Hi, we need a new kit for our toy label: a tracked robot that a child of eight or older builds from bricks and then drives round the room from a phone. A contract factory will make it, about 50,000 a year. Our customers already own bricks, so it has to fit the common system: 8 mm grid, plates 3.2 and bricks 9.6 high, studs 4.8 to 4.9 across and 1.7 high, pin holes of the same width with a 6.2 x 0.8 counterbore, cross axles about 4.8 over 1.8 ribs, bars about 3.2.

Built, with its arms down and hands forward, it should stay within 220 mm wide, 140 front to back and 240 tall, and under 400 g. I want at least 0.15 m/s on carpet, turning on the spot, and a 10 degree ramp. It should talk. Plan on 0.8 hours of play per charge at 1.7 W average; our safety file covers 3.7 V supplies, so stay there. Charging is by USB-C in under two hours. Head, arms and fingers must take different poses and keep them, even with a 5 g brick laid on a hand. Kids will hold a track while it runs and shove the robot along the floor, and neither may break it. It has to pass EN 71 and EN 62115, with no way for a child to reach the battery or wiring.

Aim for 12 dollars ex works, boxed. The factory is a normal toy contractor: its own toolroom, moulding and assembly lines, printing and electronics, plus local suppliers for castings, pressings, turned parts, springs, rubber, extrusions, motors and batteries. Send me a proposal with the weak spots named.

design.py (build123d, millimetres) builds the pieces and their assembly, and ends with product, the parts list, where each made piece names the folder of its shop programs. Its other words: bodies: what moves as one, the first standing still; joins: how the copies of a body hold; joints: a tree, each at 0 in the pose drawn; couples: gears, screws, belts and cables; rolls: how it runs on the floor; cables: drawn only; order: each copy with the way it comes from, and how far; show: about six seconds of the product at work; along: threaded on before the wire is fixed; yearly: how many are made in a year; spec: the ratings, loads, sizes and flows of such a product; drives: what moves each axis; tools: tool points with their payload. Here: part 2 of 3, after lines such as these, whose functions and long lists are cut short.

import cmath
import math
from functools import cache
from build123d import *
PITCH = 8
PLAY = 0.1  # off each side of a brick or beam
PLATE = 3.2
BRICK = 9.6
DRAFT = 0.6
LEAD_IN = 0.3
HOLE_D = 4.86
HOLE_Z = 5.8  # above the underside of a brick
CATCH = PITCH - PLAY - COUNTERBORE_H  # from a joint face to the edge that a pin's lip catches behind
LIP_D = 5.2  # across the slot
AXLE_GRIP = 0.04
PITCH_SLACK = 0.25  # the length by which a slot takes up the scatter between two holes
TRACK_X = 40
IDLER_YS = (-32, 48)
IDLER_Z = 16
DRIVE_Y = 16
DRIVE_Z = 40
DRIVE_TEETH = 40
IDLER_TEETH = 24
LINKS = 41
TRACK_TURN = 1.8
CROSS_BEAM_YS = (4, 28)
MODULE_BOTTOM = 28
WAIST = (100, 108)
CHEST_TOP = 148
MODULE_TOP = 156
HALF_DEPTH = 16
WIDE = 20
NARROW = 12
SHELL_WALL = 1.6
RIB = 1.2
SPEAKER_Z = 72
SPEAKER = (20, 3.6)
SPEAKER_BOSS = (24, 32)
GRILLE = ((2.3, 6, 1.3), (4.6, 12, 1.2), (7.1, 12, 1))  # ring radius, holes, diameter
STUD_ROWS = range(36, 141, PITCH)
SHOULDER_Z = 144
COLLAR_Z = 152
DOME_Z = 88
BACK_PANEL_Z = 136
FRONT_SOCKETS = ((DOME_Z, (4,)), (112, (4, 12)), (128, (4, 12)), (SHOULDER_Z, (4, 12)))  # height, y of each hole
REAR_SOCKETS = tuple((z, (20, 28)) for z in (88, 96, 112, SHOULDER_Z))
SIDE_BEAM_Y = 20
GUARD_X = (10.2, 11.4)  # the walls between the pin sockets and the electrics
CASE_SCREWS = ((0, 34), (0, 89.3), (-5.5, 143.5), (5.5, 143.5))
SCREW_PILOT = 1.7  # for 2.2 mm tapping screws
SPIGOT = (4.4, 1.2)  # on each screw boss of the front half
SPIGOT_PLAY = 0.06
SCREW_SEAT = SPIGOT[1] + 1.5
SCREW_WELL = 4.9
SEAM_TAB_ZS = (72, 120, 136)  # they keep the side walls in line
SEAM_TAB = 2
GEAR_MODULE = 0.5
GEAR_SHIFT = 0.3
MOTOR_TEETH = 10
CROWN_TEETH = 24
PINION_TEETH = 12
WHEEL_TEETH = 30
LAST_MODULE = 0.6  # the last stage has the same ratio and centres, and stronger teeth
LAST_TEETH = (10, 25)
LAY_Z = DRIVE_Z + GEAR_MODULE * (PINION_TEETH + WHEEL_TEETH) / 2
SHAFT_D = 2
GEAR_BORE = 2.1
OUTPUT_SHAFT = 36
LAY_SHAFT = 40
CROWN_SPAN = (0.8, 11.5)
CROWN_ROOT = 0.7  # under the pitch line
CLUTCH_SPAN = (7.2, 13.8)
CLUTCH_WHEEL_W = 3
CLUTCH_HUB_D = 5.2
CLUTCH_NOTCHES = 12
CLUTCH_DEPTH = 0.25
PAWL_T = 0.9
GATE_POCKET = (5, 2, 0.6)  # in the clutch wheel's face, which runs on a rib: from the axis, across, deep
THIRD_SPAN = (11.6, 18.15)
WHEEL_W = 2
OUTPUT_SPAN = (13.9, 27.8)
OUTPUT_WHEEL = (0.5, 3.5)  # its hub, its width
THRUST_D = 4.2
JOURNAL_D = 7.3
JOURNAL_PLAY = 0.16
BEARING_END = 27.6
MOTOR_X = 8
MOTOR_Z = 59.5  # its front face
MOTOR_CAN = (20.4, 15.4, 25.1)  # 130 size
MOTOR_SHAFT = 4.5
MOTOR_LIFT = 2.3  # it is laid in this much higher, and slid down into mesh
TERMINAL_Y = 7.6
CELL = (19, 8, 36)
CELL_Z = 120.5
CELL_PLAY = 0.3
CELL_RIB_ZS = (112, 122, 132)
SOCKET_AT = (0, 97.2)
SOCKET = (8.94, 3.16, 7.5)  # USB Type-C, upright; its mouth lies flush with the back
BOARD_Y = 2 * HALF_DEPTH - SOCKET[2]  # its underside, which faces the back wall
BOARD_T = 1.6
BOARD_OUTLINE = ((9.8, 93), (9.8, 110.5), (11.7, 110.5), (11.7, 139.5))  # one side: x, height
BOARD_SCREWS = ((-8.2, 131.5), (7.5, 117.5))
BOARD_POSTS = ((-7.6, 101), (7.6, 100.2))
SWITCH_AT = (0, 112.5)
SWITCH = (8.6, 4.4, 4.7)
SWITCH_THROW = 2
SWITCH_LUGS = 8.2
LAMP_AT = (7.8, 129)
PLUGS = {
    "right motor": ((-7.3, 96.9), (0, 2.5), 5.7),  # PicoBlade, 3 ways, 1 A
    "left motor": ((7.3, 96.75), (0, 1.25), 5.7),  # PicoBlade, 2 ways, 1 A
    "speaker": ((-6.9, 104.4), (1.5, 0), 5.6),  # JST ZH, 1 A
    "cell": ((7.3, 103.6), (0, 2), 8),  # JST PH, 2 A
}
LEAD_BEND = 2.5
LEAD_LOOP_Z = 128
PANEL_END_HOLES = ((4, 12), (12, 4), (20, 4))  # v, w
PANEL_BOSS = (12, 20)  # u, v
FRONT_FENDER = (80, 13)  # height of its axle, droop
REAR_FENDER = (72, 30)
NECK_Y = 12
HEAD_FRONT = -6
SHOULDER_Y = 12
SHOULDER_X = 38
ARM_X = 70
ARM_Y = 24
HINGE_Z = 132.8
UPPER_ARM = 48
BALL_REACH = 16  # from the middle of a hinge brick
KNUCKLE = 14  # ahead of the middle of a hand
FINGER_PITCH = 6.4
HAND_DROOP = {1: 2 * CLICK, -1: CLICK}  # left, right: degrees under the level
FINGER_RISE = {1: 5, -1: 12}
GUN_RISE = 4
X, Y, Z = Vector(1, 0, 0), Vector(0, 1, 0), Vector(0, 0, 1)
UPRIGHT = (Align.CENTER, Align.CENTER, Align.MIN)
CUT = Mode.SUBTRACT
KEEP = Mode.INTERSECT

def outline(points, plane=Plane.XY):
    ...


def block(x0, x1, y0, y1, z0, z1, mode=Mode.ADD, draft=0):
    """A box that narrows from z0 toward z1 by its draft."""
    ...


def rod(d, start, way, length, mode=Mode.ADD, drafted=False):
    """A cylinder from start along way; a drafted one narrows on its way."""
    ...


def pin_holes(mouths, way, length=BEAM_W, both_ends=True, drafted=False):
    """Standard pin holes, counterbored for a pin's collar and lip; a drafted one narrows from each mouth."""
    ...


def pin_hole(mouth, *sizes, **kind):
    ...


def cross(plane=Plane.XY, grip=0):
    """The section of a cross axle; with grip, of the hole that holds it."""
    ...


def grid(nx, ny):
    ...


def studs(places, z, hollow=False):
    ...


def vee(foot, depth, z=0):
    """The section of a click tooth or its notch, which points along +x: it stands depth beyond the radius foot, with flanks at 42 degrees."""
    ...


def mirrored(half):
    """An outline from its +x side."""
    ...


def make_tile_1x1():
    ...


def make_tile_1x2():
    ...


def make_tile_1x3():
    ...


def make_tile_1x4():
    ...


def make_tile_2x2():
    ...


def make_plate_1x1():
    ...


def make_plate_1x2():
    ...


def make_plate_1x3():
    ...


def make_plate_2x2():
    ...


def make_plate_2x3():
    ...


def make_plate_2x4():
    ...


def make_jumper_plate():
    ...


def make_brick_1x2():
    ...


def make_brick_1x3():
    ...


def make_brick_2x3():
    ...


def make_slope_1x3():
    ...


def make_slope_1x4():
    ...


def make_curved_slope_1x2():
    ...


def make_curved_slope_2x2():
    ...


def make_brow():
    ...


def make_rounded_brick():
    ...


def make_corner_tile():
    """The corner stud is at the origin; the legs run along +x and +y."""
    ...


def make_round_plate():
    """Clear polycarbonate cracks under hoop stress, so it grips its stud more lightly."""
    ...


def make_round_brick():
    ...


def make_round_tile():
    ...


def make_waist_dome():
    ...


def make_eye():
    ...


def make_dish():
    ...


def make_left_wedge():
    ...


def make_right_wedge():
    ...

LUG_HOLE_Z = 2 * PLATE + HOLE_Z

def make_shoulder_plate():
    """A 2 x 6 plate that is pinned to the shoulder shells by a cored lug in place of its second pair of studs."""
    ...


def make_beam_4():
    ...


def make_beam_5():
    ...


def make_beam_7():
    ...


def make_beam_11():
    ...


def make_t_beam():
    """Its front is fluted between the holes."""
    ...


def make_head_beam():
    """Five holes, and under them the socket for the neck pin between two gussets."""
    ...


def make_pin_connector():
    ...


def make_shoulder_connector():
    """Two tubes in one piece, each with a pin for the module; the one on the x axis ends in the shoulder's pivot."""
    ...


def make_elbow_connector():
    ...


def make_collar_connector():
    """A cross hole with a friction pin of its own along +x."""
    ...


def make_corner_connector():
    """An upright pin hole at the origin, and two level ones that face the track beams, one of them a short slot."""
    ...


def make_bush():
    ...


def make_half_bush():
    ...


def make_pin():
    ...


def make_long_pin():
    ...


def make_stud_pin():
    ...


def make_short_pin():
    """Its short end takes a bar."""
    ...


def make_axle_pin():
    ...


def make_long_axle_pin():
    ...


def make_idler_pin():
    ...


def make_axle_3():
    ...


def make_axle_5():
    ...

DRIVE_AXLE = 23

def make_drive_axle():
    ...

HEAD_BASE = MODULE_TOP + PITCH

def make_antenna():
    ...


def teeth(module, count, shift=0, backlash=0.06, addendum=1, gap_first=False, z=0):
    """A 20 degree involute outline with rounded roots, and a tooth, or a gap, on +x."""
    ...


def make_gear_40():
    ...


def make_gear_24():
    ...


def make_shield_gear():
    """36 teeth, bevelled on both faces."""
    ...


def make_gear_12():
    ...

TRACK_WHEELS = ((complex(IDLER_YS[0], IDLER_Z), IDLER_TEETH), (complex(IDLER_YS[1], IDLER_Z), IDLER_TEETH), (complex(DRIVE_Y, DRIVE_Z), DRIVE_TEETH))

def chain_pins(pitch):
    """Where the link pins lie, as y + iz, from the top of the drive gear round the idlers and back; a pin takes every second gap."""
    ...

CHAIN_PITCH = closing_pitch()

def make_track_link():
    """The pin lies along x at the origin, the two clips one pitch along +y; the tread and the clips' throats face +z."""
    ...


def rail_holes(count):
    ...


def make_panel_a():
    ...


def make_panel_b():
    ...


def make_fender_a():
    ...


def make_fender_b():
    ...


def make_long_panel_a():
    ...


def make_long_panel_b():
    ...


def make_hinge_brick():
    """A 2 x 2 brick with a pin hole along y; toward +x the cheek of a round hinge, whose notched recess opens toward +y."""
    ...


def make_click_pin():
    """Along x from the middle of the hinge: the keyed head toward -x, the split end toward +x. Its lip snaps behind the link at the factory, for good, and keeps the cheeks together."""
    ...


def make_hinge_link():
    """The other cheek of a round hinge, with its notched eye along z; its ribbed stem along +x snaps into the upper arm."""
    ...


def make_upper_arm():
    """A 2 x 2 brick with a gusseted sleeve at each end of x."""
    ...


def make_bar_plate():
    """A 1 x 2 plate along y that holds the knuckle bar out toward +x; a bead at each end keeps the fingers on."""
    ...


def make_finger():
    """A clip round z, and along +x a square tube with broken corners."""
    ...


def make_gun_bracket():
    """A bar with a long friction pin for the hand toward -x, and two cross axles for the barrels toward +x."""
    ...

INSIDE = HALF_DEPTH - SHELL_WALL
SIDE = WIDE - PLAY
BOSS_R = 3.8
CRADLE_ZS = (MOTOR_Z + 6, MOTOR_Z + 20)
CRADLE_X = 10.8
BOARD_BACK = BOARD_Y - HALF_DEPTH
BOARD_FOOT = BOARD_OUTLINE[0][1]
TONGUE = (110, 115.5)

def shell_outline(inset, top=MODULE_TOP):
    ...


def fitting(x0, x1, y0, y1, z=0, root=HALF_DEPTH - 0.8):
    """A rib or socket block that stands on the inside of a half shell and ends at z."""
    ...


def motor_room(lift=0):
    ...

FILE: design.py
def half_shell(sockets, top_depth):
    """What both halves share: walls, pin sockets, the seats of the gear shafts, and the outer ledges and cradles of the motors."""
    wall_in, socket_in, thrust_face = SIDE - 0.8, WIDE - CATCH + 0.1, CLUTCH_SPAN[0] - PLAY
    with BuildPart() as part:
        extrude(shell_outline(PLAY, CHEST_TOP), HALF_DEPTH, taper=DRAFT)
        block(PLAY - NARROW, NARROW - PLAY, CHEST_TOP - 1, MODULE_TOP - PLAY, 0, top_depth, draft=DRAFT)
        extrude(shell_outline(PLAY + SHELL_WALL, CHEST_TOP), INSIDE, taper=DRAFT, mode=CUT)
        inner = NARROW - PLAY - SHELL_WALL
        block(-inner, inner, CHEST_TOP - 4, MODULE_TOP - PLAY - SHELL_WALL, 0, top_depth - SHELL_WALL, CUT, DRAFT)
        fitting(PLAY - CROWN_SPAN[0], CROWN_SPAN[0] - PLAY, MODULE_BOTTOM + 1, LAY_Z + 4)
        fitting(-4, 4, CASE_SCREWS[-1][1] - RIB / 2, CASE_SCREWS[-1][1] + RIB / 2)  # shuts the way down from the neck's holes
        for side in (1, -1):
            for z, ys in sockets:
                low, high = z - BOSS_R - (z == 96), min(z + BOSS_R, WAIST[0] - 1 if z < WAIST[0] else CHEST_TOP - 1)
                near = min(abs(y - HALF_DEPTH) for y in ys) - PITCH / 2
                fitting(side * socket_in, side * wall_in, max(low, WAIST[1] + 1) if z > WAIST[1] else low, high, near)
            fitting(side * 4.4, side * 11.6, MODULE_BOTTOM + 1, MODULE_BOTTOM + CATCH - 0.1, 8.4)
            fitting(side * (thrust_face - RIB), side * thrust_face, DRIVE_Z - 3.2, DRIVE_Z + 2.6)
            fitting(side * CRADLE_X, side * wall_in, MOTOR_Z - 0.05 - RIB, MOTOR_Z - 0.05, 5)
            for z in CRADLE_ZS:
                fitting(side * CRADLE_X, side * wall_in, z, z + RIB)
            for z, d, end in ((DRIVE_Z, JOURNAL_D, BEARING_END), (LAY_Z, SHAFT_D, LAY_SHAFT / 2 + 1.3)):
                with BuildSketch(Plane.YZ.offset(side * (SIDE - 0.5))):
                    with Locations((z, 0)):
                        Circle(d / 2 + SHELL_WALL)
                        Rectangle(2 * PITCH, PITCH, align=(Align.CENTER, Align.MIN), mode=KEEP)
                extrude(amount=side * (end - SIDE + 0.5))
        for side in (1, -1):
            rod(JOURNAL_D + JOURNAL_PLAY, (side * THIRD_SPAN[1], DRIVE_Z, 0), X * side, BEARING_END - THIRD_SPAN[1] + 1, CUT, drafted=True)
            pin_holes([(side * SIDE, z, abs(y - HALF_DEPTH)) for z, ys in sockets for y in ys], X * -side, CATCH + 0.4, both_ends=False)
        pin_holes([(x, MODULE_BOTTOM + PLAY, HALF_DEPTH - CROSS_BEAM_YS[0]) for x in (-PITCH, PITCH)], Y, CATCH + 0.2, both_ends=False)
        for z, length in ((DRIVE_Z, 2 * CLUTCH_SPAN[0]), (LAY_Z, LAY_SHAFT + 0.5)):
            rod(SHAFT_D + 0.04, (-length / 2, z, 0), X, length, CUT)
    return part.part


def motor_section(plane, play=0):
    with BuildSketch(plane) as sketch:
        Circle((MOTOR_CAN[0] + play) / 2)
        Rectangle(MOTOR_CAN[1] + play, 2 * MOTOR_CAN[0], mode=KEEP)
    return sketch.sketch


def make_front_shell():
    """Studs on its face, the speaker in a raised boss, and a ledge over the chest. Inside, the cell lies in a ribbed pocket between two guard walls."""
    half_w, half_h = SPEAKER_BOSS[0] / 2 - PLAY, SPEAKER_BOSS[1] / 2 - PLAY
    boss_top, wall, over_board = HALF_DEPTH + BRICK, 1.4, BOARD_T + PLAY - BOARD_BACK
    places = [(x, z) for z in STUD_ROWS for x, _ in grid(3 if WAIST[0] <= z <= WAIST[1] else 5, 1)]
    raised = [(x, z) for x, z in places if abs(x) < half_w and abs(z - SPEAKER_Z) < half_h]
    with BuildPart() as part:
        add(half_shell(FRONT_SOCKETS, HALF_DEPTH))
        block(-half_w, half_w, SPEAKER_Z - half_h, SPEAKER_Z + half_h, HALF_DEPTH, boss_top, draft=DRAFT)
        block(wall - half_w, half_w - wall, SPEAKER_Z - half_h + wall, SPEAKER_Z + half_h - wall, INSIDE, boss_top - SHELL_WALL, CUT, DRAFT)
        block(0.3 - NARROW, NARROW - 0.3, SHOULDER_Z + PLAY, CHEST_TOP, HALF_DEPTH, HALF_DEPTH + PITCH, draft=DRAFT)
        studs([p for p in places if p not in raised], HALF_DEPTH)
        studs([(x, z) for x, z in raised if abs(z - SPEAKER_Z) > PITCH], boss_top)
        with Locations((0, SPEAKER_Z, boss_top)):
            Cylinder(GRILLE[0][2] / 2, 4, mode=CUT)
            for k, (radius, count, d) in enumerate(GRILLE):
                with PolarLocations(radius, count, start_angle=90 + 180 / count * (k % 2)):
                    Cylinder(d / 2, 4, mode=CUT)
        fitting(1 - NARROW, NARROW - 1, COLLAR_Z - 3.5, MODULE_TOP - 1, 7.9)
        fitting(-3.6, 3.6, MODULE_TOP - CATCH + 0.1, MODULE_TOP - 1)
        for way in (1, -1):
            # A saddle between the motors, which also seats the speaker, and a stop at each end of the cell
            fitting(-3, 3, *sorted(SPEAKER_Z + way * (SPEAKER[0] / 2 + 0.3 + t) for t in (0, RIB)), 7.2, boss_top - 0.8)
            fitting(-3.2, 3.2, *sorted(CELL_Z + way * (CELL[2] / 2 + CELL_PLAY + t) for t in (0, RIB)), INSIDE - CELL[1])
        # A blade and two tongues reach over the seam and bear on the board when the charging plug is pushed in
        fitting(-4, 4, BOARD_FOOT + PLAY, BOARD_FOOT + PLAY + RIB, over_board)
        fitting(-RIB / 2, RIB / 2, CASE_SCREWS[1][1] + 2, BOARD_FOOT + 0.6, 0.5)
        for side in (1, -1):
            guard = sorted(side * x for x in GUARD_X)
            fitting(*guard, WAIST[1] + 0.5, CHEST_TOP - 1)
            block(*guard, *TONGUE, 0, over_board, draft=DRAFT)
            for z in CELL_RIB_ZS:
                fitting(side * (CELL[0] / 2 + CELL_PLAY), side * (GUARD_X[0] + 0.5), z - 0.5, z + 0.5, INSIDE - CELL[1])
            for z in SEAM_TAB_ZS:
                face = SIDE - SHELL_WALL - SPIGOT_PLAY
                fitting(side * (face - RIB), side * (SIDE - 0.8), z - RIB / 2, z + RIB / 2)
                tab = [(face - RIB, 0), (face, 0), (face, 0.6 - SEAM_TAB), (face - 0.5, -SEAM_TAB), (face - RIB, -SEAM_TAB)]
                extrude(outline([(side * x, w) for x, w in tab], Plane.XZ.offset(-z)), RIB / 2, both=True)
        for x, z in CASE_SCREWS:
            rod(4.8, (x, z, INSIDE), -Z, INSIDE, drafted=True)
            with BuildPart(mode=Mode.PRIVATE) as spigot:
                Cylinder(SPIGOT[0] / 2, SPIGOT[1], align=UPRIGHT)
                chamfer(spigot.edges().sort_by(Axis.Z)[0], LEAD_IN)
            with Locations((x, z, -SPIGOT[1])):
                add(spigot.part)
            rod(SCREW_PILOT + 0.05, (x, z, -SPIGOT[1]), Z, INSIDE, CUT, drafted=True)
        motor_room(MOTOR_LIFT)
        rod(HOLE_D, (0, COLLAR_Z, HALF_DEPTH), -Z, PITCH, CUT)
        pin_hole((0, MODULE_TOP - PLAY, HALF_DEPTH - NECK_Y), -Y, CATCH + 0.2, both_ends=False)
        for side in (1, -1):
            pin_hole((side * (NARROW - PLAY), COLLAR_Z, HALF_DEPTH - PITCH / 2), X * -side, CATCH, both_ends=False)
    return part.part


def make_rear_shell():
    """Its x is the robot's -x. It carries the board, and has the openings for switch, lamp and charging socket."""
    with BuildPart() as part:
        add(half_shell(REAR_SOCKETS, PITCH))
        fitting(1 - NARROW, NARROW - 1, MODULE_TOP - CATCH + 0.1, MODULE_TOP - 1, 0, PITCH - 0.8)
        for z in CRADLE_ZS:
            fitting(-CRADLE_X - 0.7, CRADLE_X + 0.7, z + PLAY, z + RIB - PLAY, 7.2)
        for x, z in CASE_SCREWS:
            rod(SCREW_WELL + 2.2, (x, z, INSIDE), -Z, INSIDE, drafted=True)
        for x, z in BOARD_SCREWS:
            rod(4.6, (-x, z, INSIDE), -Z, INSIDE - BOARD_BACK, drafted=True)
            rod(SCREW_PILOT + 0.05, (-x, z, BOARD_BACK), Z, 5.6, CUT, drafted=True)
        for x, z in BOARD_POSTS:
            rod(2.2, (-x, z, INSIDE), -Z, INSIDE - BOARD_BACK, drafted=True)
        for side in (1, -1):
            guard = [side * x for x in GUARD_X]
            fitting(*guard, MOTOR_Z + MOTOR_CAN[2] + 2.5, WAIST[0] - 1)
            fitting(*guard, WAIST[1] + 0.5, TONGUE[1], BOARD_BACK)
            fitting(side * (WIDE - CATCH - 0.4), side * (SIDE - 0.8), BACK_PANEL_Z - 3.6, SHOULDER_Z - 3.4, HALF_DEPTH - CATCH + 0.1)
            pin_hole((side * 2 * PITCH, BACK_PANEL_Z, HALF_DEPTH - PLAY), -Z, CATCH, both_ends=False, drafted=True)
            rod(LIP_D + 0.4, (side * 2 * PITCH, BACK_PANEL_Z, 0), Z, HALF_DEPTH - CATCH + PLAY, CUT, drafted=True)
            rod(3.6, (side * SIDE, 92, PITCH), X * -side, 5.5, CUT, drafted=True)
            fitting(side * 4.4, side * (NARROW - 1), COLLAR_Z - 3.5, MODULE_TOP - 1, 0, PITCH - 0.8)
            pin_hole((side * PITCH, COLLAR_Z, PITCH), -Z, PITCH, drafted=True)
        motor_room()
        pin_hole((0, MODULE_TOP - PLAY, NECK_Y + PITCH - HALF_DEPTH), -Y, CATCH + 0.2, both_ends=False)
        for x, z in CASE_SCREWS:
            rod(SCREW_WELL, (x, z, HALF_DEPTH), -Z, HALF_DEPTH - SCREW_SEAT, CUT, drafted=True)
            rod(2.4, (x, z, 0), Z, SCREW_SEAT, CUT)
        # The seat of the spigot by the gears is round; the others are short slots, which only clock the halves
        with BuildSketch():
            with Locations(CASE_SCREWS[0]):
                Circle((SPIGOT[0] + SPIGOT_PLAY) / 2)
            with Locations(*CASE_SCREWS[1:]):
                SlotCenterToCenter(PITCH_SLACK, SPIGOT[0] + SPIGOT_PLAY, rotation=90)
        extrude(amount=SPIGOT[1] + PLAY, mode=CUT)
        with BuildSketch(Plane.XY.offset(HALF_DEPTH)):
            with Locations((-SWITCH_AT[0], SWITCH_AT[1])):
                Rectangle(SWITCH_THROW + 3, 3)
            with Locations((-SOCKET_AT[0], SOCKET_AT[1])):
                SlotOverall(SOCKET[0] + 4 * PLAY, SOCKET[1] + 4 * PLAY)
            with Locations((-LAMP_AT[0], LAMP_AT[1])):
                Circle(1)
        extrude(amount=-SHELL_WALL, mode=CUT)
    return part.part


MOTOR_PINION_W = 2.8


def make_motor_pinion():
    with BuildPart() as part:
        extrude(teeth(GEAR_MODULE, MOTOR_TEETH, 0.1), MOTOR_PINION_W)
        Cylinder((SHAFT_D - 0.06) / 2, PITCH, mode=CUT)
    return part.part


CROWN_PITCH_X = MOTOR_X - GEAR_MODULE * MOTOR_TEETH / 2


def make_crown_gear():
    """z is the distance from the module's middle: hub, crown wheel, pinion, spacer."""
    radius, root, tip = GEAR_MODULE * CROWN_TEETH / 2, CROWN_PITCH_X - CROWN_ROOT, CROWN_PITCH_X + 0.35
    back = root - 1.4
    with BuildPart() as part:
        rod(4.4, (0, 0, back), -Z, back - CROWN_SPAN[0])
        rod(2 * radius + 1.4, (0, 0, back), Z, root - back)
        with BuildPart(mode=Mode.PRIVATE) as tooth:
            with BuildSketch(Plane.YZ.offset(radius - 0.3)):
                Polygon(*mirrored([(0.5, root), (0.15, tip)]), align=None)
            extrude(amount=0.95)
        with PolarLocations(0, CROWN_TEETH, start_angle=180 / CROWN_TEETH):
            add(tooth.part)
        chamfer(part.faces().sort_by(Axis.Z)[0].edges(), 0.5)
        extrude(teeth(GEAR_MODULE, PINION_TEETH, GEAR_SHIFT, z=root), CLUTCH_SPAN[0] + CLUTCH_WHEEL_W + 0.3 - root)
        rod(THRUST_D, (0, 0, CROWN_SPAN[1]), -Z, 2)
        rod(GEAR_BORE, (0, 0, 0), Z, CROWN_SPAN[1], CUT)
    return part.part


def make_clutch_wheel():
    """It rides on the pinion's hub by two pads, and drives it by two sprung pawls. They slip at 22 N mm when a track is forced; the motor, with its current limited, brings at most 18.5."""
    window, seat = 5.4, CLUTCH_HUB_D / 2 + PLAY / 2
    with BuildPart() as part:
        extrude(teeth(GEAR_MODULE, WHEEL_TEETH, -GEAR_SHIFT, gap_first=True), CLUTCH_WHEEL_W)
        with BuildSketch():
            Circle(window)
            Rectangle(3 * window, 3.2, mode=CUT)
            Circle(seat)
            for side in (1, -1):
                with Locations((0.8, side * (seat + PAWL_T / 2))):
                    Rectangle(2 * window, PAWL_T, align=(Align.MAX, Align.CENTER), mode=CUT)
            with PolarLocations(0, 2, start_angle=90):
                add(vee(-seat, CLUTCH_DEPTH), mode=CUT)
        extrude(amount=CLUTCH_WHEEL_W, mode=CUT)
        rod(GATE_POCKET[1], (-GATE_POCKET[0], 0, 0), Z, GATE_POCKET[2], CUT, drafted=True)
    return part.part


def make_clutch_pinion():
    hub_w, length = CLUTCH_WHEEL_W + 2 * PLAY, CLUTCH_SPAN[1] - CLUTCH_SPAN[0]
    with BuildPart() as part:
        with BuildSketch():
            Circle(CLUTCH_HUB_D / 2)
            with PolarLocations(0, CLUTCH_NOTCHES):
                add(vee(-CLUTCH_HUB_D / 2, CLUTCH_DEPTH), mode=CUT)
        extrude(amount=hub_w)
        extrude(teeth(GEAR_MODULE, PINION_TEETH, GEAR_SHIFT, z=hub_w), length - hub_w)
        rod(GEAR_BORE, (0, 0, 0), Z, length, CUT)
    return part.part


def make_compound_gear():
    """Wheel, pinion, and a thrust collar toward the wall."""
    length = THIRD_SPAN[1] - THIRD_SPAN[0]
    with BuildPart() as part:
        extrude(teeth(GEAR_MODULE, WHEEL_TEETH, -GEAR_SHIFT, gap_first=True), WHEEL_W)
        extrude(teeth(LAST_MODULE, LAST_TEETH[0], GEAR_SHIFT, z=WHEEL_W), length - WHEEL_W - 0.2)
        rod(THRUST_D, (0, 0, length), -Z, 1)
        rod(GEAR_BORE, (0, 0, 0), Z, length, CUT)
    return part.part


def make_output_gear():
    """It turns on the steel shaft and in the shell's long bearing, which tapers as it does, and ends in a cross-axle socket."""
    length, wheel, shoulder = OUTPUT_SPAN[1] - OUTPUT_SPAN[0], sum(OUTPUT_WHEEL), THIRD_SPAN[1] - OUTPUT_SPAN[0]
    with BuildPart() as part:
        rod(THRUST_D, (0, 0, 0), Z, OUTPUT_WHEEL[0])
        extrude(teeth(LAST_MODULE, LAST_TEETH[1], -GEAR_SHIFT, gap_first=True, z=OUTPUT_WHEEL[0]), OUTPUT_WHEEL[1])
        rod(JOURNAL_D + 1.6, (0, 0, wheel), Z, shoulder - wheel)
        rod(JOURNAL_D, (0, 0, shoulder), Z, length - shoulder, drafted=True)
        rod(GEAR_BORE, (0, 0, 0), Z, OUTPUT_SHAFT / 2 + 0.2 - OUTPUT_SPAN[0], CUT)
        extrude(cross(Plane.XY.offset(length), AXLE_GRIP), TRACK_X + PITCH / 2 - DRIVE_AXLE - OUTPUT_SPAN[1] - 0.2, mode=CUT)
    return part.part


def make_board():
    """x is the robot's x and y the height above the floor; the parts face the front."""
    with BuildPart() as part:
        with BuildSketch() as sketch:
            Polygon(*mirrored(BOARD_OUTLINE), align=None)
            fillet(sketch.vertices(), 0.8)
            with Locations(*BOARD_SCREWS):
                Circle(1.2, mode=CUT)
            with Locations(SWITCH_AT):
                with GridLocations(SWITCH_LUGS, 1, 2, 1):
                    Circle(0.75, mode=CUT)
        extrude(amount=BOARD_T)
    return part.part


# ---------------------------------------------------------------- bought parts

def make_motor_can():
    """The front face is z = 0 and the shaft points to -z."""
    with BuildPart() as part:
        extrude(motor_section(Plane.XY), MOTOR_CAN[2])
        rod(6.15, (0, 0, -1.6), Z, MOTOR_CAN[2] + 3.7)
        for side in (1, -1):
            block(-0.75, 0.75, side * TERMINAL_Y - 0.2, side * TERMINAL_Y + 0.2, MOTOR_CAN[2], MOTOR_CAN[2] + 2.1)
        rod(SHAFT_D + 0.06, (0, 0, -2), Z, MOTOR_CAN[2] + 3, CUT)
    return part.part


def make_motor_shaft():
    with BuildPart() as part:
        rod(SHAFT_D, (0, 0, -MOTOR_SHAFT), Z, MOTOR_SHAFT + MOTOR_CAN[2] + 0.9)
    return part.part


def steel_shaft(length):
    with BuildPart() as part:
        rod(SHAFT_D, (-length / 2, 0, 0), X, length)
        chamfer(part.edges().filter_by(GeomType.CIRCLE), 0.2)
    return part.part


def make_output_shaft():
    return steel_shaft(OUTPUT_SHAFT)


def make_lay_shaft():
    return steel_shaft(LAY_SHAFT)


def make_cell():
    with BuildPart() as part:
        Box(*CELL)
        fillet(part.edges().filter_by(Axis.Z), 1.5)
    return part.part


def make_speaker():
    """Its rim is z = 0, its magnet toward +z."""
    with BuildPart() as part:
        rod(SPEAKER[0], (0, 0, 0), Z, 2)
        rod(11, (0, 0, 2), Z, SPEAKER[1] - 2)
        rod(SPEAKER[0] - 3, (0, 0, 0), Z, 0.6, CUT)
    return part.part


def make_switch_body():
    with BuildPart() as part:
        Box(*SWITCH, align=UPRIGHT)
        block(-1.5 - SWITCH_THROW / 2, 1.5 + SWITCH_THROW / 2, -1.55, 1.55, 2, 4.1, CUT)
        block(-1.1 - SWITCH_THROW / 2, 1.1 + SWITCH_THROW / 2, -1.05, 1.05, 4, SWITCH[2], CUT)
    return part.part


def make_switch_knob():
    with BuildPart() as part:
        block(-1.5, 1.5, -1.5, 1.5, 2.05, 4.05)
        block(-1, 1, -1, 1, 4, SWITCH[2] + 4)
    return part.part


def make_charge_socket():
    """The shell, mouth and tongue of USB Type-C."""
    with BuildPart() as part:
        with BuildSketch():
            SlotOverall(*SOCKET[:2])
        extrude(amount=SOCKET[2])
        with BuildSketch(Plane.XY.offset(SOCKET[2])):
            SlotOverall(8.34, 2.56)
        extrude(amount=-6.2, mode=CUT)
        Box(6.69, 0.7, SOCKET[2] - 1.75, align=UPRIGHT)
    return part.part


def make_screw():
    with BuildPart() as part:
        with BuildSketch(Plane.XZ):
            Polygon((0, -6.5), (0.2, -6.5), (1.1, -4.74), (1.1, 0), (2.1, 0), (2.1, 1.06), (1.4, 1.83), (0, 1.83), align=None)
        revolve(axis=Axis.Z)
        for turn in (0, 90):
            with Locations((0, 0, 1.83)):
                Box(2, 0.5, 2, rotation=(0, 0, turn), mode=CUT)
    return part.part


# ---------------------------------------------------------------- the kit's list of pieces

COLOURS = {"Red": "#e3170f plastic", "Black": "#171717 plastic", "Grey": "#bcbfc2 plastic", "Dark grey": "#666a6e plastic", "White": "#f3f2ee plastic", "Blue": "#1e6fd0 plastic", "Tan": "#e0c791 plastic", "Orange": "#ff8c0a plastic"}
ACETAL = {make_pin, make_long_pin, make_stud_pin, make_short_pin, make_axle_pin, make_long_axle_pin, make_idler_pin, make_axle_3, make_axle_5, make_drive_axle, make_bush, make_half_bush,
          make_collar_connector, make_shoulder_connector, make_click_pin, make_hinge_link, make_finger, make_gun_bracket, make_gear_40, make_gear_24, make_gear_12, make_shield_gear, make_track_link,
          make_motor_pinion, make_crown_gear, make_clutch_wheel, make_clutch_pinion, make_compound_gear, make_output_gear}
OTHER_MATERIALS = {make_round_plate: "PC", make_antenna: "PA6", make_board: "FR4"}
MOTOR = "brushed motor, 130 size, 3.7 V, 4400 rpm, 4.3 mN m stall, knurled shaft 2 x 4.5, with 100 nF suppression capacitor"
SLIDE_SWITCH = "slide switch OS102011MS2Q"
BOUGHT = {
    make_motor_can: {"bought": MOTOR, "material": "steel", "finish": "zinc steel", "grams": 23},
    make_motor_shaft: {"bought": MOTOR, "material": "steel", "finish": "steel", "grams": 0.8},
    make_output_shaft: {"bought": "hardened steel shaft 2 x 36", "material": "steel", "finish": "steel", "grams": 0.9},
    make_lay_shaft: {"bought": "hardened steel shaft 2 x 40", "material": "steel", "finish": "steel", "grams": 0.9},
    make_cell: {"bought": "lithium polymer cell 801936, 3.7 V 0.46 Ah, 5 C, with 3 A protection circuit and its thermistor", "material": "aluminium", "finish": "aluminium", "grams": 10.3},
    make_speaker: {"bought": "speaker 20 mm, 8 ohm 0.5 W", "material": "steel", "finish": "black plastic", "grams": 2.5},
    make_switch_body: {"bought": SLIDE_SWITCH, "material": "steel", "finish": "zinc steel", "grams": 0.4},
    make_switch_knob: {"bought": SLIDE_SWITCH, "material": "PA6", "finish": "black plastic", "grams": 0.1},
    make_charge_socket: {"bought": "USB Type-C socket GT-USB-7051, upright, 7.5 high, 16 pins, 5 V 3 A, 10000 matings", "material": "steel", "finish": "steel", "grams": 0.5},
    make_screw: {"bought": "TAPPING 2.2x6.5"},
}


def material_of(maker):
    return OTHER_MATERIALS.get(maker, "acetal (POM)" if maker in ACETAL else "ABS")

# ---------------------------------------------------------------- building instructions

class Build:
    """Collects each piece's places, and the bodies, joins, joints and steps that go with them."""

    def __init__(self):
        self.pieces, self.makers, self.places = {}, {}, {}
        self.bodies, self.joins, self.joints, self.couples, self.steps = {"frame": []}, [], [], [], []
        self.body, self.outer = "frame", []

    def put(self, colour, maker, place, way, on=(), how="press", name=None, body=None, travel=24, together=False):
        """One copy comes in from way, and is joined to the copies under on. Gives its name."""
        folder = maker.__name__.removeprefix("make_")
        name = name or f"{colour} {folder.replace('_', ' ')}".strip().capitalize()
        self.pieces[name] = BOUGHT.get(maker) or {"folder": folder, "material": material_of(maker), "finish": COLOURS.get(colour, "green plastic")}
        self.makers[name] = maker
        self.places.setdefault(name, []).append(place)
        copy = f"{name}-{len(self.places[name])}"
        self.bodies.setdefault(body or self.body, []).append(copy)
        self.joins += [[copy, other, how] for other in ([on] if isinstance(on, str) else on)]
        if together:
            self.steps[-1]["put"].append(copy)
        else:
            self.steps.append({"put": [copy], "from": list(way), "travel": travel} if self.steps else {"put": [copy]})
        return copy

    def aside(self):
        """What follows is built aside, until bring."""
        self.outer.append(self.steps)
        self.steps = []

    def bring(self, group, way, travel=24):
        steps, self.steps = self.steps, self.outer.pop()
        self.steps += [{"group": group, "steps": steps}, {"put": ["@" + group], "from": list(way), "travel": travel}]

    def hinge(self, name, on, at, axis, **words):
        self.joints.append({"name": name, "type": "hinge", "on": on, "moves": name, "at": list(at), "axis": list(axis), **words})

    def copies(self, name):
        shape = shape_of(self.makers[name])
        return [place * shape for place in self.places[name]]


@cache
def shape_of(maker):
    return maker()


def at(point, up=Z, along=X):
    return Plane(Vector(point), x_dir=along, z_dir=up).location


def lying(point, along, up=None):
    """The place of a pin, axle or connector that lies along its x."""
    return at(point, up or (Y if abs(along.Z) > 0.9 else along.cross(Z).cross(along)), along)


def pitched(degrees, forward=True):
    """Level and fore or aft, then raised by so many degrees."""
    return Vector(0, (-1 if forward else 1) * math.cos(math.radians(degrees)), math.sin(math.radians(degrees)))


kit = Build()
put = kit.put
SIDES = {1: "left", -1: "right"}


def pin(point, way, on, colour="Black", maker=make_pin):
    """A pin pushed into its hole from way."""
    return put(colour, maker, lying(point, way), way, on)


def put_panel(hole_at, hole, u, v, w, way, on, pair=(make_panel_a, make_panel_b), **words):
    """A panel by one of its end holes; the hand that fits is taken."""
    maker = pair[w.cross(u).dot(v) < 0]
    return put("Red", maker, at(Vector(hole_at) - v * hole[0] - w * hole[1], w, u), way, on, **words)


def build_gear_trains(seam):
    """The gears are threaded on their shafts, and the two shafts are laid into their seats in mesh; then each motor is laid on its cradles and slid down to its crown gear."""
    ratio = -WHEEL_TEETH / PINION_TEETH
    # Body, height of its shaft, its gears from the inside with their places
    stages = (("crown gear", LAY_Z, {make_crown_gear: 0}), ("second gear", DRIVE_Z, {make_clutch_wheel: CLUTCH_SPAN[0] + PLAY, make_clutch_pinion: CLUTCH_SPAN[0]}),
              ("third gear", LAY_Z, {make_compound_gear: THIRD_SPAN[0]}), ("track drive", DRIVE_Z, {make_output_gear: OUTPUT_SPAN[0]}))
    gears = {}
    kit.aside()
    for shaft, height, group in ((make_output_shaft, DRIVE_Z, "output shaft with gears"), (make_lay_shaft, LAY_Z, "lay shaft with gears")):
        kit.aside()
        put("", shaft, at(seam + Z * height), X)
        for s, side in SIDES.items():
            for k, (stage, z, makers) in enumerate(stages):
                if z == height:
                    body, spoke = f"{side} {stage}", (Z if z == DRIVE_Z else -Z).rotate(Axis.X, TRACK_TURN * ratio ** (3 - k))
                    gears[body] = [put("White", maker, at(seam + X * (s * x) + Z * z, X * s, spoke), X * s, name=maker.__name__[5:].replace("_", " ").capitalize(), body=body) for maker, x in makers.items()]
                    kit.hinge(body, "frame", seam + X * (s * (max(makers.values()) + 3)) + Z * z, X)
        kit.bring(group, Z)
    kit.bring("gear trains", Y)
    for s, side in SIDES.items():
        train = [f"{side} {stage}" for stage, *_ in stages]
        for fast, slow in reversed(list(zip(train, train[1:]))):
            kit.couples.append({"follows": fast, "drive": slow, "ratio": ratio, "between": [gears[fast][-1], gears[slow][0]]})
        face, rotor, crown_ratio = seam + X * (s * MOTOR_X) + Z * MOTOR_Z, f"{side} motor", s * CROWN_TEETH / MOTOR_TEETH
        kit.aside()
        put("", make_motor_can, at(face), Z)
        shaft = put("", make_motor_shaft, at(face), Z, body=rotor, together=True)
        pinion = put("White", make_motor_pinion, at(face - Z * MOTOR_SHAFT, Z, (X * -s).rotate(Axis.Z, TRACK_TURN * ratio ** 3 * crown_ratio)), -Z, shaft, name="Motor pinion", body=rotor)
        kit.bring(rotor + " with pinion", Z)
        kit.steps[-1] = {"put": kit.steps[-1]["put"], "path": [list(Z * MOTOR_LIFT), list(Y * 2 * HALF_DEPTH)]}
        kit.hinge(rotor, "frame", face, Z)
        kit.couples.append({"follows": rotor, "drive": train[0], "ratio": crown_ratio, "between": [pinion, gears[train[0]][0]]})
    return {s: gears[f"{side} track drive"][0] for s, side in SIDES.items()}


def build_module():
    seam = Vector(0, HALF_DEPTH, 0)
    front = put("Grey", make_front_shell, at(seam, -Y, X), Y, name="Module front shell")
    put("", make_speaker, at((0, SHELL_WALL - BRICK, SPEAKER_Z), Y), Y, front, "glue", travel=30)
    put("", make_cell, at((0, SHELL_WALL + CELL[1] / 2, CELL_Z)), Y, front, "glue")  # by double-sided tape
    outputs = build_gear_trains(seam)
    kit.aside()
    rear = put("Grey", make_rear_shell, at(seam, Y, -X), Y, name="Module rear shell")
    kit.aside()
    board = put("", make_board, at((0, BOARD_Y, 0), -Y, X), -Y, name="Control board")
    behind = lambda x, z: at((x, BOARD_Y, z), Y)
    body = put("", make_switch_body, behind(*SWITCH_AT), Y, board, "solder")
    knob = put("", make_switch_knob, behind(SWITCH_AT[0] + SWITCH_THROW / 2, SWITCH_AT[1]), Y, body="power switch", together=True)
    kit.joints.append({"name": "power switch", "type": "slide", "on": "frame", "moves": "power switch", "at": [SWITCH_AT[0], BOARD_Y + 3, SWITCH_AT[1]], "axis": [-1, 0, 0], "range": [0, SWITCH_THROW], "holds_by": [knob, body]})
    put("", make_charge_socket, behind(*SOCKET_AT), Y, board, "solder")
    kit.bring("board", -Y)
    for x, z in BOARD_SCREWS:
        put("", make_screw, at((x, BOARD_Y - BOARD_T, z), -Y), -Y)
    kit.bring("rear half", Y)
    for x, z in CASE_SCREWS:
        put("", make_screw, at((x, HALF_DEPTH + SCREW_SEAT, z), Y), Y)
    return front, rear, outputs


def gear_turn(centre, count, pins):
    """The turn at which a track gear has its gaps under the link pins."""
    seated = sorted(pins, key=lambda p: abs(p - centre))[:4]
    return math.degrees(cmath.phase(sum(((p - centre) / abs(p - centre)) ** count for p in seated)) / count)


def build_running_gear(shells, outputs):
    corners = {s: [] for s in SIDES}
    for y, shell in zip(CROSS_BEAM_YS, shells):
        uprights = {s: pin((s * PITCH, y, MODULE_BOTTOM), -Z, shell, "Blue", make_long_pin) for s in SIDES}
        put("Black", make_beam_7, at((0, y, MODULE_BOTTOM - PITCH / 2)), -Z, list(uprights.values()))
        for s in SIDES:
            corner = put("Black", make_corner_connector, at((s * PITCH, y, IDLER_Z), Z, X * s), -Z, uprights[s])
            corners[s].append(pin((s * WIDE, y - s * PITCH / 2, IDLER_Z), X * s, corner, "Black", make_long_pin))
            corners[s].append(put("Black", make_long_pin, lying((s * WIDE, y + s * PITCH / 2, IDLER_Z), X * s, Y), X * s, corner, "snap"))
    pins = chain_pins(CHAIN_PITCH)
    for s, side in SIDES.items():
        out = X * s
        beams = [put(colour, make_beam_11, at((s * x, sum(IDLER_YS) / 2, IDLER_Z), out, Y), out, corners[s]) for colour, x in (("Black", WIDE + PITCH / 2), ("Grey", WIDE + 1.5 * PITCH))]
        for (centre, count), end in zip(TRACK_WHEELS[:2], ("front", "rear")):
            body, point = f"{side} {end} idler", Vector(s * TRACK_X, centre.real, centre.imag)
            spoke = pitched(gear_turn(centre, count, pins), forward=False)
            pin(point - out * 2.5 * PITCH, -out, beams[0], "Tan", make_stud_pin)
            stub = put("Tan", make_idler_pin, lying(point - out * (PITCH / 2), out, spoke), out, beams[1], "snap", body=body)
            put("Grey", make_gear_24, at(point, out, spoke), out, stub, name="Track idler gear", body=body)
            kit.hinge(body, "frame", point - out * PITCH, X)
        body, point = f"{side} track drive", Vector(s * TRACK_X, DRIVE_Y, DRIVE_Z)
        spoke = pitched(TRACK_TURN, forward=False)
        kit.aside()
        shaft = put("Grey", make_drive_axle, lying(point + out * (PITCH / 2 - DRIVE_AXLE), out, spoke), out, outputs[s], body=body)
        put("Grey", make_gear_40, at(point, out, spoke), -out, shaft, name="Track drive gear", body=body)
        put("Grey", make_bush, at(point - out * PITCH, out, spoke), -out, shaft, body=body)
        kit.bring(body + " gear", out)
        build_track(s, pins)


def build_track(s, pins):
    """Each link's pin snaps into the clips of the one before."""
    links, ways, half = [], [], LINKS // 2
    for k, (a, b) in enumerate(zip(pins, pins[1:])):
        if k in (0, half):
            kit.aside()
        ways.append(Vector(0, (b - a).imag, -(b - a).real).normalized())
        throat = ways[max(k - 1, 0)]
        links.append(put("Black", make_track_link, at((s * TRACK_X, a.real, a.imag), ways[k], -X), throat, links[-1:], "snap", name="Track link", travel=6))
    kit.joins.append([links[-1], links[0], "snap"])
    kit.bring(f"{SIDES[s]} rear half chain", (ways[half - 1] - ways[-1]).normalized(), 8)
    kit.bring(f"{SIDES[s]} track", X * s)
    kit.steps[-1] = {"put": kit.steps[-1]["put"], "in_place": "wound"}


def build_front(shell):
    def face(colour, maker, x, z, level, on, along=X):
        return put(colour, maker, at((x, -level, z), -Y, along), -Y, on)

    # Belly
    face("Red", make_tile_1x4, -4, 36, 0, shell)
    face("Red", make_tile_1x1, 16, 36, 0, shell)
    face("Red", make_tile_1x3, 0, 44, 0, shell)
    face("Red", make_tile_1x3, 0, 52, BRICK, face("Grey", make_brick_1x3, 0, 52, 0, shell))
    face("Red", make_tile_1x1, 0, 60, BRICK, shell)
    face("Red", make_tile_1x3, 0, 84, BRICK + PLATE, face("Red", make_plate_1x3, 0, 84, BRICK, shell))
    waist = face("Grey", make_brick_2x3, 0, 96, 0, shell)
    face("White", make_plate_1x2, 0, 96, BRICK, waist, Z)
    for s in SIDES:
        slope = face("Black", make_slope_1x3, 16 * s, 52, 0, shell, -Z)
        post = face("Black", make_brick_1x2, 16 * s, 72, 0, shell, Z)
        face("Red", make_corner_tile, 16 * s, 60, BRICK, [slope, post, shell], Z if s > 0 else X)
        face("Red", make_tile_1x1, 16 * s, 76, BRICK, post)
        plate = face("Black", make_plate_1x1, 16 * s, 84, PLATE, face("Black", make_plate_1x1, 16 * s, 84, 0, shell))
        face("Grey", make_rounded_brick, 16 * s, 84, 2 * PLATE, plate, X * s)
        barrel = face("Dark grey", make_round_brick, 16 * s, 92, 0, shell)
        face("Red", make_corner_tile, 8 * s, 92, BRICK, [waist, barrel], X if s > 0 else Z)
    # Chest
    lower, middle, upper = face("Grey", make_brick_2x3, 0, 112, 0, shell), face("Grey", make_brick_1x3, 0, 124, 0, shell), face("Grey", make_brick_2x3, 0, 136, 0, shell)
    for s in SIDES:
        face("Red", make_curved_slope_1x2, 8 * s, 112, BRICK, lower, -Z)
        face("Red", make_curved_slope_1x2, 8 * s, 136, BRICK, upper, Z)
        face("Red", make_rounded_brick, 16 * s, 116, PLATE, face("White", make_plate_1x1, 16 * s, 116, 0, shell), X * s)
        edging = face("Black", make_slope_1x4, 16 * s, 136, 0, shell, Z)
        band = face("Black", make_plate_1x2, 12 * s, 124, BRICK, [middle, edging])
        face("Red", make_curved_slope_1x2, 12 * s, 124, BRICK + PLATE, band, X * s)
    plate = face("White", make_plate_1x1, 0, 124, BRICK + PLATE, face("White", make_plate_1x1, 0, 124, BRICK, middle))
    face("Orange", make_round_plate, 0, 124, BRICK + 2 * PLATE, plate)
    put("Dark grey", make_collar_connector, at((0, -PITCH / 2, COLLAR_Z), X, Y), -Y, shell)


def build_side(s, front, rear):
    """Side beams, wedge, dome, fenders and the connector that carries a shoulder."""
    out, beam_x = X * s, s * (WIDE + PITCH / 2)
    wall = lambda y, z: Vector(s * WIDE, y, z)
    pins = [pin(wall(SIDE_BEAM_Y, z), out, rear, colour) for z, colour in ((88, "Black"), (96, "Blue"))]
    hip = put("Black", make_beam_4, at((beam_x, SIDE_BEAM_Y, 84), out, Z), out, pins)
    pins = [pin(wall(SIDE_BEAM_Y, z), out, rear, colour) for z, colour in ((112, "Blue"), (SHOULDER_Z, "Black"))]
    put("Black", make_beam_5, at((beam_x, SIDE_BEAM_Y, 128), out, Z), out, pins)
    pins = [pin(wall(12, z), out, front, "Grey", make_stud_pin) for z in (112, 128)]
    put("Red", make_left_wedge if s > 0 else make_right_wedge, at(wall(12, 136), out, -Z), out, pins)
    put("Red", make_waist_dome, at(wall(4, DOME_Z), out, Y), out, pin(wall(4, DOME_Z), out, front, "Grey", make_stud_pin))
    connector = put("Black", make_shoulder_connector, at(wall(SHOULDER_Y, SHOULDER_Z), Z * s, out), out, front)
    for (z, droop), forward in ((FRONT_FENDER, True), (REAR_FENDER, False)):
        u, root = pitched(-droop, forward), wall(SIDE_BEAM_Y, z) + out * PITCH
        w, centre = u.cross(Z).cross(u).normalized(), root + out * (PITCH / 2 if forward else 1.5 * PITCH)
        shaft = put("Blue", make_axle_pin if forward else make_long_axle_pin, lying(root, out, u), out, hip)
        if not forward:
            put("Black", make_bush, at(root + out * (PITCH / 2), out, u), out, shaft)
        end = centre + u * 1.5 * PITCH
        peg = pin(end, u, put("Black", make_elbow_connector, at(centre, out, u), out, shaft))
        if forward:
            kit.aside()
            fender = put_panel(end, PANEL_END_HOLES[0], u, out, w, u, peg, (make_fender_a, make_fender_b))
            pin(end + u * rail_holes(2)[1] - out * (PITCH / 2), -out, fender, "Blue", make_stud_pin)
            kit.bring(f"{SIDES[s]} front fender", u, 10)
        else:
            put_panel(end, PANEL_END_HOLES[1], u, out, w, u, peg, travel=10)
    return connector


def build_back(rear):
    back, spine = 2 * HALF_DEPTH, Vector(0, 3.5 * PITCH, COLLAR_Z)
    kit.aside()
    shaft = put("Blue", make_axle_3, lying(spine - X * (1.5 * PITCH - PLAY), X), X)
    tail = put("Grey", make_elbow_connector, at(spine, X, Y), X, shaft)
    for s in SIDES:
        put("Dark grey", make_collar_connector, at(spine + X * (s * PITCH), X, -Y), X * s, [shaft, rear])
    kit.bring("spine", Y)
    put("Grey", make_pin_connector, lying(spine + Y * 1.5 * PITCH, Y), Y, pin(spine + Y * 1.5 * PITCH, Y, tail))
    pins = [pin((s * 2 * PITCH, back, BACK_PANEL_Z), Y, rear) for s in SIDES]
    yoke = put("Black", make_beam_5, at((0, back + PITCH / 2, BACK_PANEL_Z), Y), Y, pins)
    for s in SIDES:
        out, y = X * s, back + 1.5 * PITCH
        arm = put("Black", make_collar_connector, at((s * PITCH, y, BACK_PANEL_Z), X, -Y), Y, yoke)
        shaft = put("Blue", make_axle_pin, lying((s * 1.5 * PITCH, y, BACK_PANEL_Z), -out), out, arm)
        top = Vector(s * 2 * PITCH, y, BACK_PANEL_Z + PANEL_BOSS[0])
        wing = put_panel(top, PANEL_END_HOLES[2], -Z, -Y, out, out, shaft, (make_long_panel_a, make_long_panel_b))
        pins = [pin(top + Y * dy, Z, wing, "Grey", make_stud_pin) for dy in (0, PITCH)]
        strip = put("White", make_plate_1x2, at(top + Y * (PITCH / 2), Z, Y), Z, pins)
        put("Black", make_plate_2x2, at(top + (Y - out) * (PITCH / 2) + Z * PLATE), Z, strip)
        edge = top + Y * PANEL_BOSS[1] + out * PITCH
        pins = [pin(edge - Z * u, Y, wing, "Grey", make_stud_pin) for u in rail_holes(2)]
        put("White", make_tile_1x2, at(edge - Z * 2 * PITCH, Y, Z), Y, pins)


def build_head(front, rear):
    neck = pin((0, NECK_Y, MODULE_TOP), Z, front, "Blue", make_long_pin)
    put("Black", make_t_beam, at((0, NECK_Y - PITCH, MODULE_TOP + PITCH / 2)), Z, [neck, pin((0, NECK_Y + PITCH, MODULE_TOP), Z, rear)])
    kit.aside()
    kit.body = "neck"
    crown_z, eye_z = HEAD_BASE + 1.5 * PITCH, HEAD_BASE + PITCH / 2
    core = put("Dark grey", make_head_beam, at((0, HEAD_FRONT + 2.5 * PITCH, crown_z), X, Y), X)
    pins = [put("Blue", make_long_pin, lying((-PITCH / 2, HEAD_FRONT + u, crown_z), X), -X, core) for u in rail_holes(3)[::2]]
    brow_pins = []
    for s in SIDES:
        out = X * s
        shell = put_panel((s * PITCH, HEAD_FRONT, crown_z), PANEL_END_HOLES[0], Y, out, Z, out, pins)
        brow_pins.append(pin((s * PITCH, HEAD_FRONT, crown_z), -Y, shell, "Grey", make_stud_pin))
        eye_pins = [pin((s * x, HEAD_FRONT, eye_z), -Y, shell, "Grey", make_stud_pin) for x in (2 * PITCH, 3 * PITCH)]
        under = eye_pins
        for level, (colour, maker) in enumerate((("White", make_plate_1x2), ("White", make_jumper_plate), ("Red", make_eye))):
            under = put(colour, maker, at((s * 2.5 * PITCH, HEAD_FRONT - level * PLATE, eye_z), -Y), -Y, under)
        foot = Vector(s * 3 * PITCH, HEAD_FRONT + PANEL_BOSS[0], HEAD_BASE + PITCH)
        put("Black", make_antenna, lying(foot, Z), Z, pin(foot, Z, shell, "Black", make_short_pin))
    mask = put("White", make_plate_2x3, at((0, HEAD_FRONT, HEAD_BASE + PITCH), -Y), -Y, brow_pins)
    put("Dark grey", make_plate_1x3, at((0, HEAD_FRONT - PLATE, eye_z), -Y), -Y, mask)
    put("White", make_brow, at((0, HEAD_FRONT - PLATE, crown_z), -Y, Z), -Y, mask)
    kit.bring("head", Z)
    kit.body = "frame"
    kit.hinge("neck", "frame", (0, NECK_Y, HEAD_BASE + PITCH / 2), Z, holds_by=[neck, core])


def click_hinge(joint, on, way, brick, link, axis):
    """A round hinge, as it comes from the factory. brick and link hold each half's place, its body and what it is pushed on to."""
    plane, (place, body, seat) = Plane(brick[0]), link
    centre = plane.from_local_coords((BALL_REACH, 0, HOLE_Z))
    kit.aside()
    block_half = put("Dark grey", make_hinge_brick, brick[0], Z, brick[2], body=brick[1])
    link_half = put("Dark grey", make_hinge_link, place, -plane.y_dir, seat, body=body, travel=8)
    click_pin = put("Dark grey", make_click_pin, at(centre, plane.z_dir, -plane.y_dir), plane.y_dir, body=brick[1], travel=14)
    kit.bring(joint + " hinge", way, 14)
    kit.hinge(joint, on, centre, axis, range=RANGES[joint], holds_by=[click_pin, link_half])
    return block_half, link_half


def build_shoulder(s, swing_pin):
    side, out = SIDES[s], X * s
    kit.body = f"{side} shoulder"
    base = HINGE_Z - HOLE_Z
    deck = base + BRICK + 2 * PLATE

    def stack(colour, maker, x, z, on, along=out):
        return put(colour, maker, at((s * (SHOULDER_X + x), ARM_Y, z), Z, along), Z, on)

    kit.aside()
    floor = stack("Black", make_plate_2x3, 12, base - PLATE, ())
    inner, spread = stack("Black", make_brick_1x2, 4, base, floor, Y), f"{side} arm spread"
    brick_place, link_place = at((s * (ARM_X - BALL_REACH), ARM_Y, base), Z, out), at((s * ARM_X, ARM_Y, HINGE_Z), Y * -s, -Z)
    hinge, link = click_hinge(spread, kit.body, Z, (brick_place, kit.body, floor), (link_place, spread, ()), Y * -s)
    plates = [stack("Black", make_plate_1x2, 4, base + BRICK, inner, Y), stack("Dark grey", make_plate_2x2, 16, base + BRICK, hinge)]
    holder = stack("Black", make_shoulder_plate, 24, deck - PLATE, plates)
    stack("Red", make_curved_slope_2x2, 40, deck, holder)
    riser = stack("Black", make_plate_2x2, 24, deck, holder)
    stack("Red", make_brick_1x2, 20, deck + PLATE, riser, Y)
    stack("Black", make_tile_1x2, 28, deck + PLATE, riser, Y)
    pins = {way: pin((s * (SHOULDER_X + PITCH), ARM_Y + way * PITCH / 2, deck - PLATE + LUG_HOLE_Z), -out, holder) for way in (-1, 1)}
    kit.aside()
    shell = lambda way, on: put_panel((s * SHOULDER_X, ARM_Y + way * (ARM_Y - SHOULDER_Y), SHOULDER_Z), PANEL_END_HOLES[0], out, Z, Y * way, Y * way, on)
    front = shell(-1, pins[-1])
    ridge = pin((s * (SHOULDER_X + PANEL_BOSS[0]), ARM_Y, SHOULDER_Z + 2 * PITCH), Y, front)
    shell(1, [ridge, pins[1]])
    kit.bring(f"{side} shoulder shells", -out, 40)
    kit.bring(kit.body + " block", out)
    kit.hinge(kit.body, "frame", (s * (SHOULDER_X + PITCH / 2), SHOULDER_Y, SHOULDER_Z), -X, holds_by=[swing_pin, front])
    return link


def build_arm(s, link):
    side, out = SIDES[s], X * s
    top = Vector(s * ARM_X, ARM_Y, HINGE_Z)
    middle, elbow = top - Z * (UPPER_ARM / 2), top - Z * UPPER_ARM
    kit.body = f"{side} arm twist"
    kit.aside()
    rear = middle + Y * HOLE_Z
    backing = put("Grey", make_plate_2x4, at(rear + Y * PLATE, -Y), -Y, put("Grey", make_plate_2x4, at(rear + Y * 2 * PLATE, -Y), -Y))
    arm = put("Grey", make_upper_arm, at(rear, -Y, Z), -Y, backing)
    for x, z in grid(4, 2):
        if abs(x) > PITCH:
            put("Red" if z > 0 else "Black", make_rounded_brick, at(rear + X * x + Z * z, -Y, X if x > 0 else -X), -Y, backing)
    put("Red", make_tile_2x2, at(rear - Y * (BRICK + PLATE), -Y), -Y, put("Red", make_plate_2x2, at(rear - Y * BRICK, -Y), -Y, arm))
    kit.bring(f"{side} upper arm", -Z, 14)
    kit.hinge(kit.body, f"{side} arm spread", middle + Z * 12, Z * s, range=RANGES[kit.body], holds_by=[link, arm])

    kit.body = hand_body = f"{side} elbow"
    ahead = pitched(-HAND_DROOP[s])
    up = X.cross(-ahead)
    wrist = elbow + ahead * BALL_REACH
    back_of_hand = wrist + up * (BRICK - HOLE_Z)
    twist = f"{side} arm twist"
    hand, _ = click_hinge(hand_body, twist, -Z, (at(wrist - up * HOLE_Z, up, -ahead), hand_body, ()), (at(elbow, X, Z), twist, arm), -X)
    bar = put("Grey", make_bar_plate, at(back_of_hand + ahead * (PITCH / 2), up, ahead), up, hand, travel=5)
    plate = put("Grey", make_plate_1x2, at(back_of_hand - ahead * (PITCH / 2), up), up, hand, travel=5)
    put("Red", make_round_tile, at(back_of_hand + up * PLATE, up), up, [bar, plate], travel=4)
    for k in (-1, 0, 1):
        body, way = f"{side} finger {k + 2}", pitched(FINGER_RISE[s])
        knuckle = back_of_hand + up * (PLATE / 2) + ahead * KNUCKLE + out * (k * FINGER_PITCH)
        finger = put("Grey", make_finger, at(knuckle, X, way), way, bar, "snap", body=body, travel=8)
        kit.hinge(body, hand_body, knuckle, -X, range=RANGES[f"{side} {'outer' if k else 'middle'} finger"], holds_by=[finger, bar])
    (build_shield if s > 0 else build_guns)(wrist, hand)
    kit.body = "frame"


def build_shield(wrist, hand):
    kit.body = "shield"
    kit.aside()
    shaft = put("Grey", make_axle_5, lying(wrist - X * 13.9, X), X)
    put("Grey", make_half_bush, at(wrist + X * 1.25 * PITCH, X, Y), X, shaft)
    put("Black", make_shield_gear, at(wrist + X * 2 * PITCH, -X, Y), X, shaft, name="Shield gear")
    put("Red", make_dish, at(wrist + X * 2.5 * PITCH, X, Y), X, shaft)
    kit.bring("shield wheel", X)
    put("Black", make_gear_12, at(wrist - X * 1.25 * PITCH, -X, Y), -X, shaft, travel=6)
    kit.hinge("shield", "left elbow", wrist, X)


def build_guns(wrist, hand):
    aim = pitched(GUN_RISE)
    bracket = put("Dark grey", make_gun_bracket, at(wrist - X * PITCH, aim, -X), -X, hand)
    for way in (1, -1):
        breech = wrist - X * 2 * PITCH + X.cross(-aim) * (way * PITCH)
        barrel = put("Black", make_elbow_connector, at(breech, X, aim), -X, bracket)
        muzzle = breech + aim * 1.5 * PITCH
        put("Red", make_pin_connector, lying(muzzle, aim), aim, pin(muzzle, aim, barrel, "Blue"))


RANGES = {
    "left arm spread": [-5, 87], "right arm spread": [-5, 87],
    "left arm twist": [-10, 134], "right arm twist": [-30, 178],
    "left elbow": [-120, 40], "right elbow": [-175, 22],
    "left outer finger": [-154, 83], "right outer finger": [-141, 96],
    "left middle finger": [-154, 72], "right middle finger": [-141, 86],
}

front_shell, rear_shell, output_gears = build_module()
build_running_gear((front_shell, rear_shell), output_gears)
build_front(front_shell)
swing_pins = {s: build_side(s, front_shell, rear_shell) for s in SIDES}
build_back(rear_shell)
build_head(front_shell, rear_shell)
for s in SIDES:
    build_arm(s, build_shoulder(s, swing_pins[s]))


def lead(colour, *points):
    """One insulated wire inside the module: each point is a place and the way that the wire runs there."""
    return {"d": 0.8, "finish": f"{colour} rubber", "through": [["frame", list(place), list(way)] for place, way in points]}


def into_plug(name, pole, lane):
    """Up behind the cell and down again, a loop that lets the halves lie open while they are plugged; then into the plug."""
    middle, pins, height = PLUGS[name]
    x, z = (m + pole * p / 2 for m, p in zip(middle, pins))
    mouth, up = BOARD_Y - BOARD_T - height, SHELL_WALL + CELL[1] + 1.6  # room for the pouch to swell
    loop = [((lane, up, WAIST[1] + 2), Z), ((lane, up, LEAD_LOOP_Z), Z), ((lane, up + LEAD_BEND, LEAD_LOOP_Z + LEAD_BEND), Y), ((lane, up + 2 * LEAD_BEND, LEAD_LOOP_Z), -Z)]
    return [*loop, ((lane, mouth - LEAD_BEND, z + LEAD_BEND + abs(lane - x)), -Z), ((x, mouth, z), Y)]


def leads():
    wires = []
    for pole, colour in ((-1, "red"), (1, "black")):
        for s, side in SIDES.items():
            terminal = Vector(s * MOTOR_X, HALF_DEPTH + pole * TERMINAL_Y, MOTOR_Z + MOTOR_CAN[2] + 2.1)
            wires.append(lead(colour, (terminal, Z), ((s * (5.6 + pole * 0.5), 12 + pole * 0.8, 96), Z), *into_plug(f"{side} motor", pole, s * (2.7 + pole * 0.5))))
        x = -5.8 + pole * 0.5
        tag = Vector(x, SHELL_WALL - BRICK + 2, SPEAKER_Z + 5)
        wires.append(lead(colour, (tag, Y), ((x, 3.6, 86), Z), ((x - 1, 6, 94), Y + Z * 2), ((x - 1.6, 11.2, 102), Z), *into_plug("speaker", pole, PLUGS["speaker"][0][0] + pole * 0.75)))
        lane = PLUGS["cell"][0][0] + pole * 0.9
        tab, turn = Vector(lane - 1, SHELL_WALL + CELL[1] / 2, CELL_Z - CELL[2] / 2), CELL[1] / 4 + 0.8
        wires.append(lead("red" if pole > 0 else "black", (tab, -Z), (tab + (Y - Z) * turn, Y), (tab + Y * 2 * turn, Z), *into_plug("cell", pole, lane)))
    return wires


TRAIN_RATIO = CROWN_TEETH / MOTOR_TEETH * (WHEEL_TEETH / PINION_TEETH) ** 3
TRACK_PER_TURN = CHAIN_PITCH * DRIVE_TEETH / 2


def driven(left, right, roll):
    move = {"roll": roll}
    for side, turns in (("left", left), ("right", right)):
        move[f"{side} track drive"] = 360 * turns
        move |= {f"{side} {end} idler": 360 * turns * DRIVE_TEETH / IDLER_TEETH for end in ("front", "rear")}
    return move


if __name__ == "__main__":
    assembly = Compound(children=[
        *kit.copies("Module front shell"),  # Module front shell
        *kit.copies("Speaker"),  # Speaker
        *kit.copies("Cell"),  # Cell
        *kit.copies("Output shaft"),  # Output shaft
        *kit.copies("Lay shaft"),  # Lay shaft
        *kit.copies("Crown gear"),  # Crown gear
        *kit.copies("Clutch wheel"),  # Clutch wheel
        *kit.copies("Clutch pinion"),  # Clutch pinion
        *kit.copies("Compound gear"),  # Compound gear
        *kit.copies("Output gear"),  # Output gear
        *kit.copies("Motor can"),  # Motor can
        *kit.copies("Motor shaft"),  # Motor shaft
        *kit.copies("Motor pinion"),  # Motor pinion
        *kit.copies("Module rear shell"),  # Module rear shell
        *kit.copies("Control board"),  # Control board
        *kit.copies("Switch body"),  # Switch body
        *kit.copies("Switch knob"),  # Switch knob
        *kit.copies("Charge socket"),  # Charge socket
        *kit.copies("Screw"),  # Screw
        *kit.copies("Blue long pin"),  # Blue long pin
        *kit.copies("Black beam 7"),  # Black beam 7
        *kit.copies("Black corner connector"),  # Black corner connector
        *kit.copies("Black long pin"),  # Black long pin
        *kit.copies("Black beam 11"),  # Black beam 11
        *kit.copies("Grey beam 11"),  # Grey beam 11
        *kit.copies("Tan stud pin"),  # Tan stud pin
        *kit.copies("Tan idler pin"),  # Tan idler pin
        *kit.copies("Track idler gear"),  # Track idler gear
        *kit.copies("Grey drive axle"),  # Grey drive axle
        *kit.copies("Track drive gear"),  # Track drive gear
        *kit.copies("Grey bush"),  # Grey bush
        *kit.copies("Track link"),  # Track link
        *kit.copies("Red tile 1x4"),  # Red tile 1x4
        *kit.copies("Red tile 1x1"),  # Red tile 1x1
        *kit.copies("Red tile 1x3"),  # Red tile 1x3
        *kit.copies("Grey brick 1x3"),  # Grey brick 1x3
        *kit.copies("Red plate 1x3"),  # Red plate 1x3
        *kit.copies("Grey brick 2x3"),  # Grey brick 2x3
        *kit.copies("White plate 1x2"),  # White plate 1x2
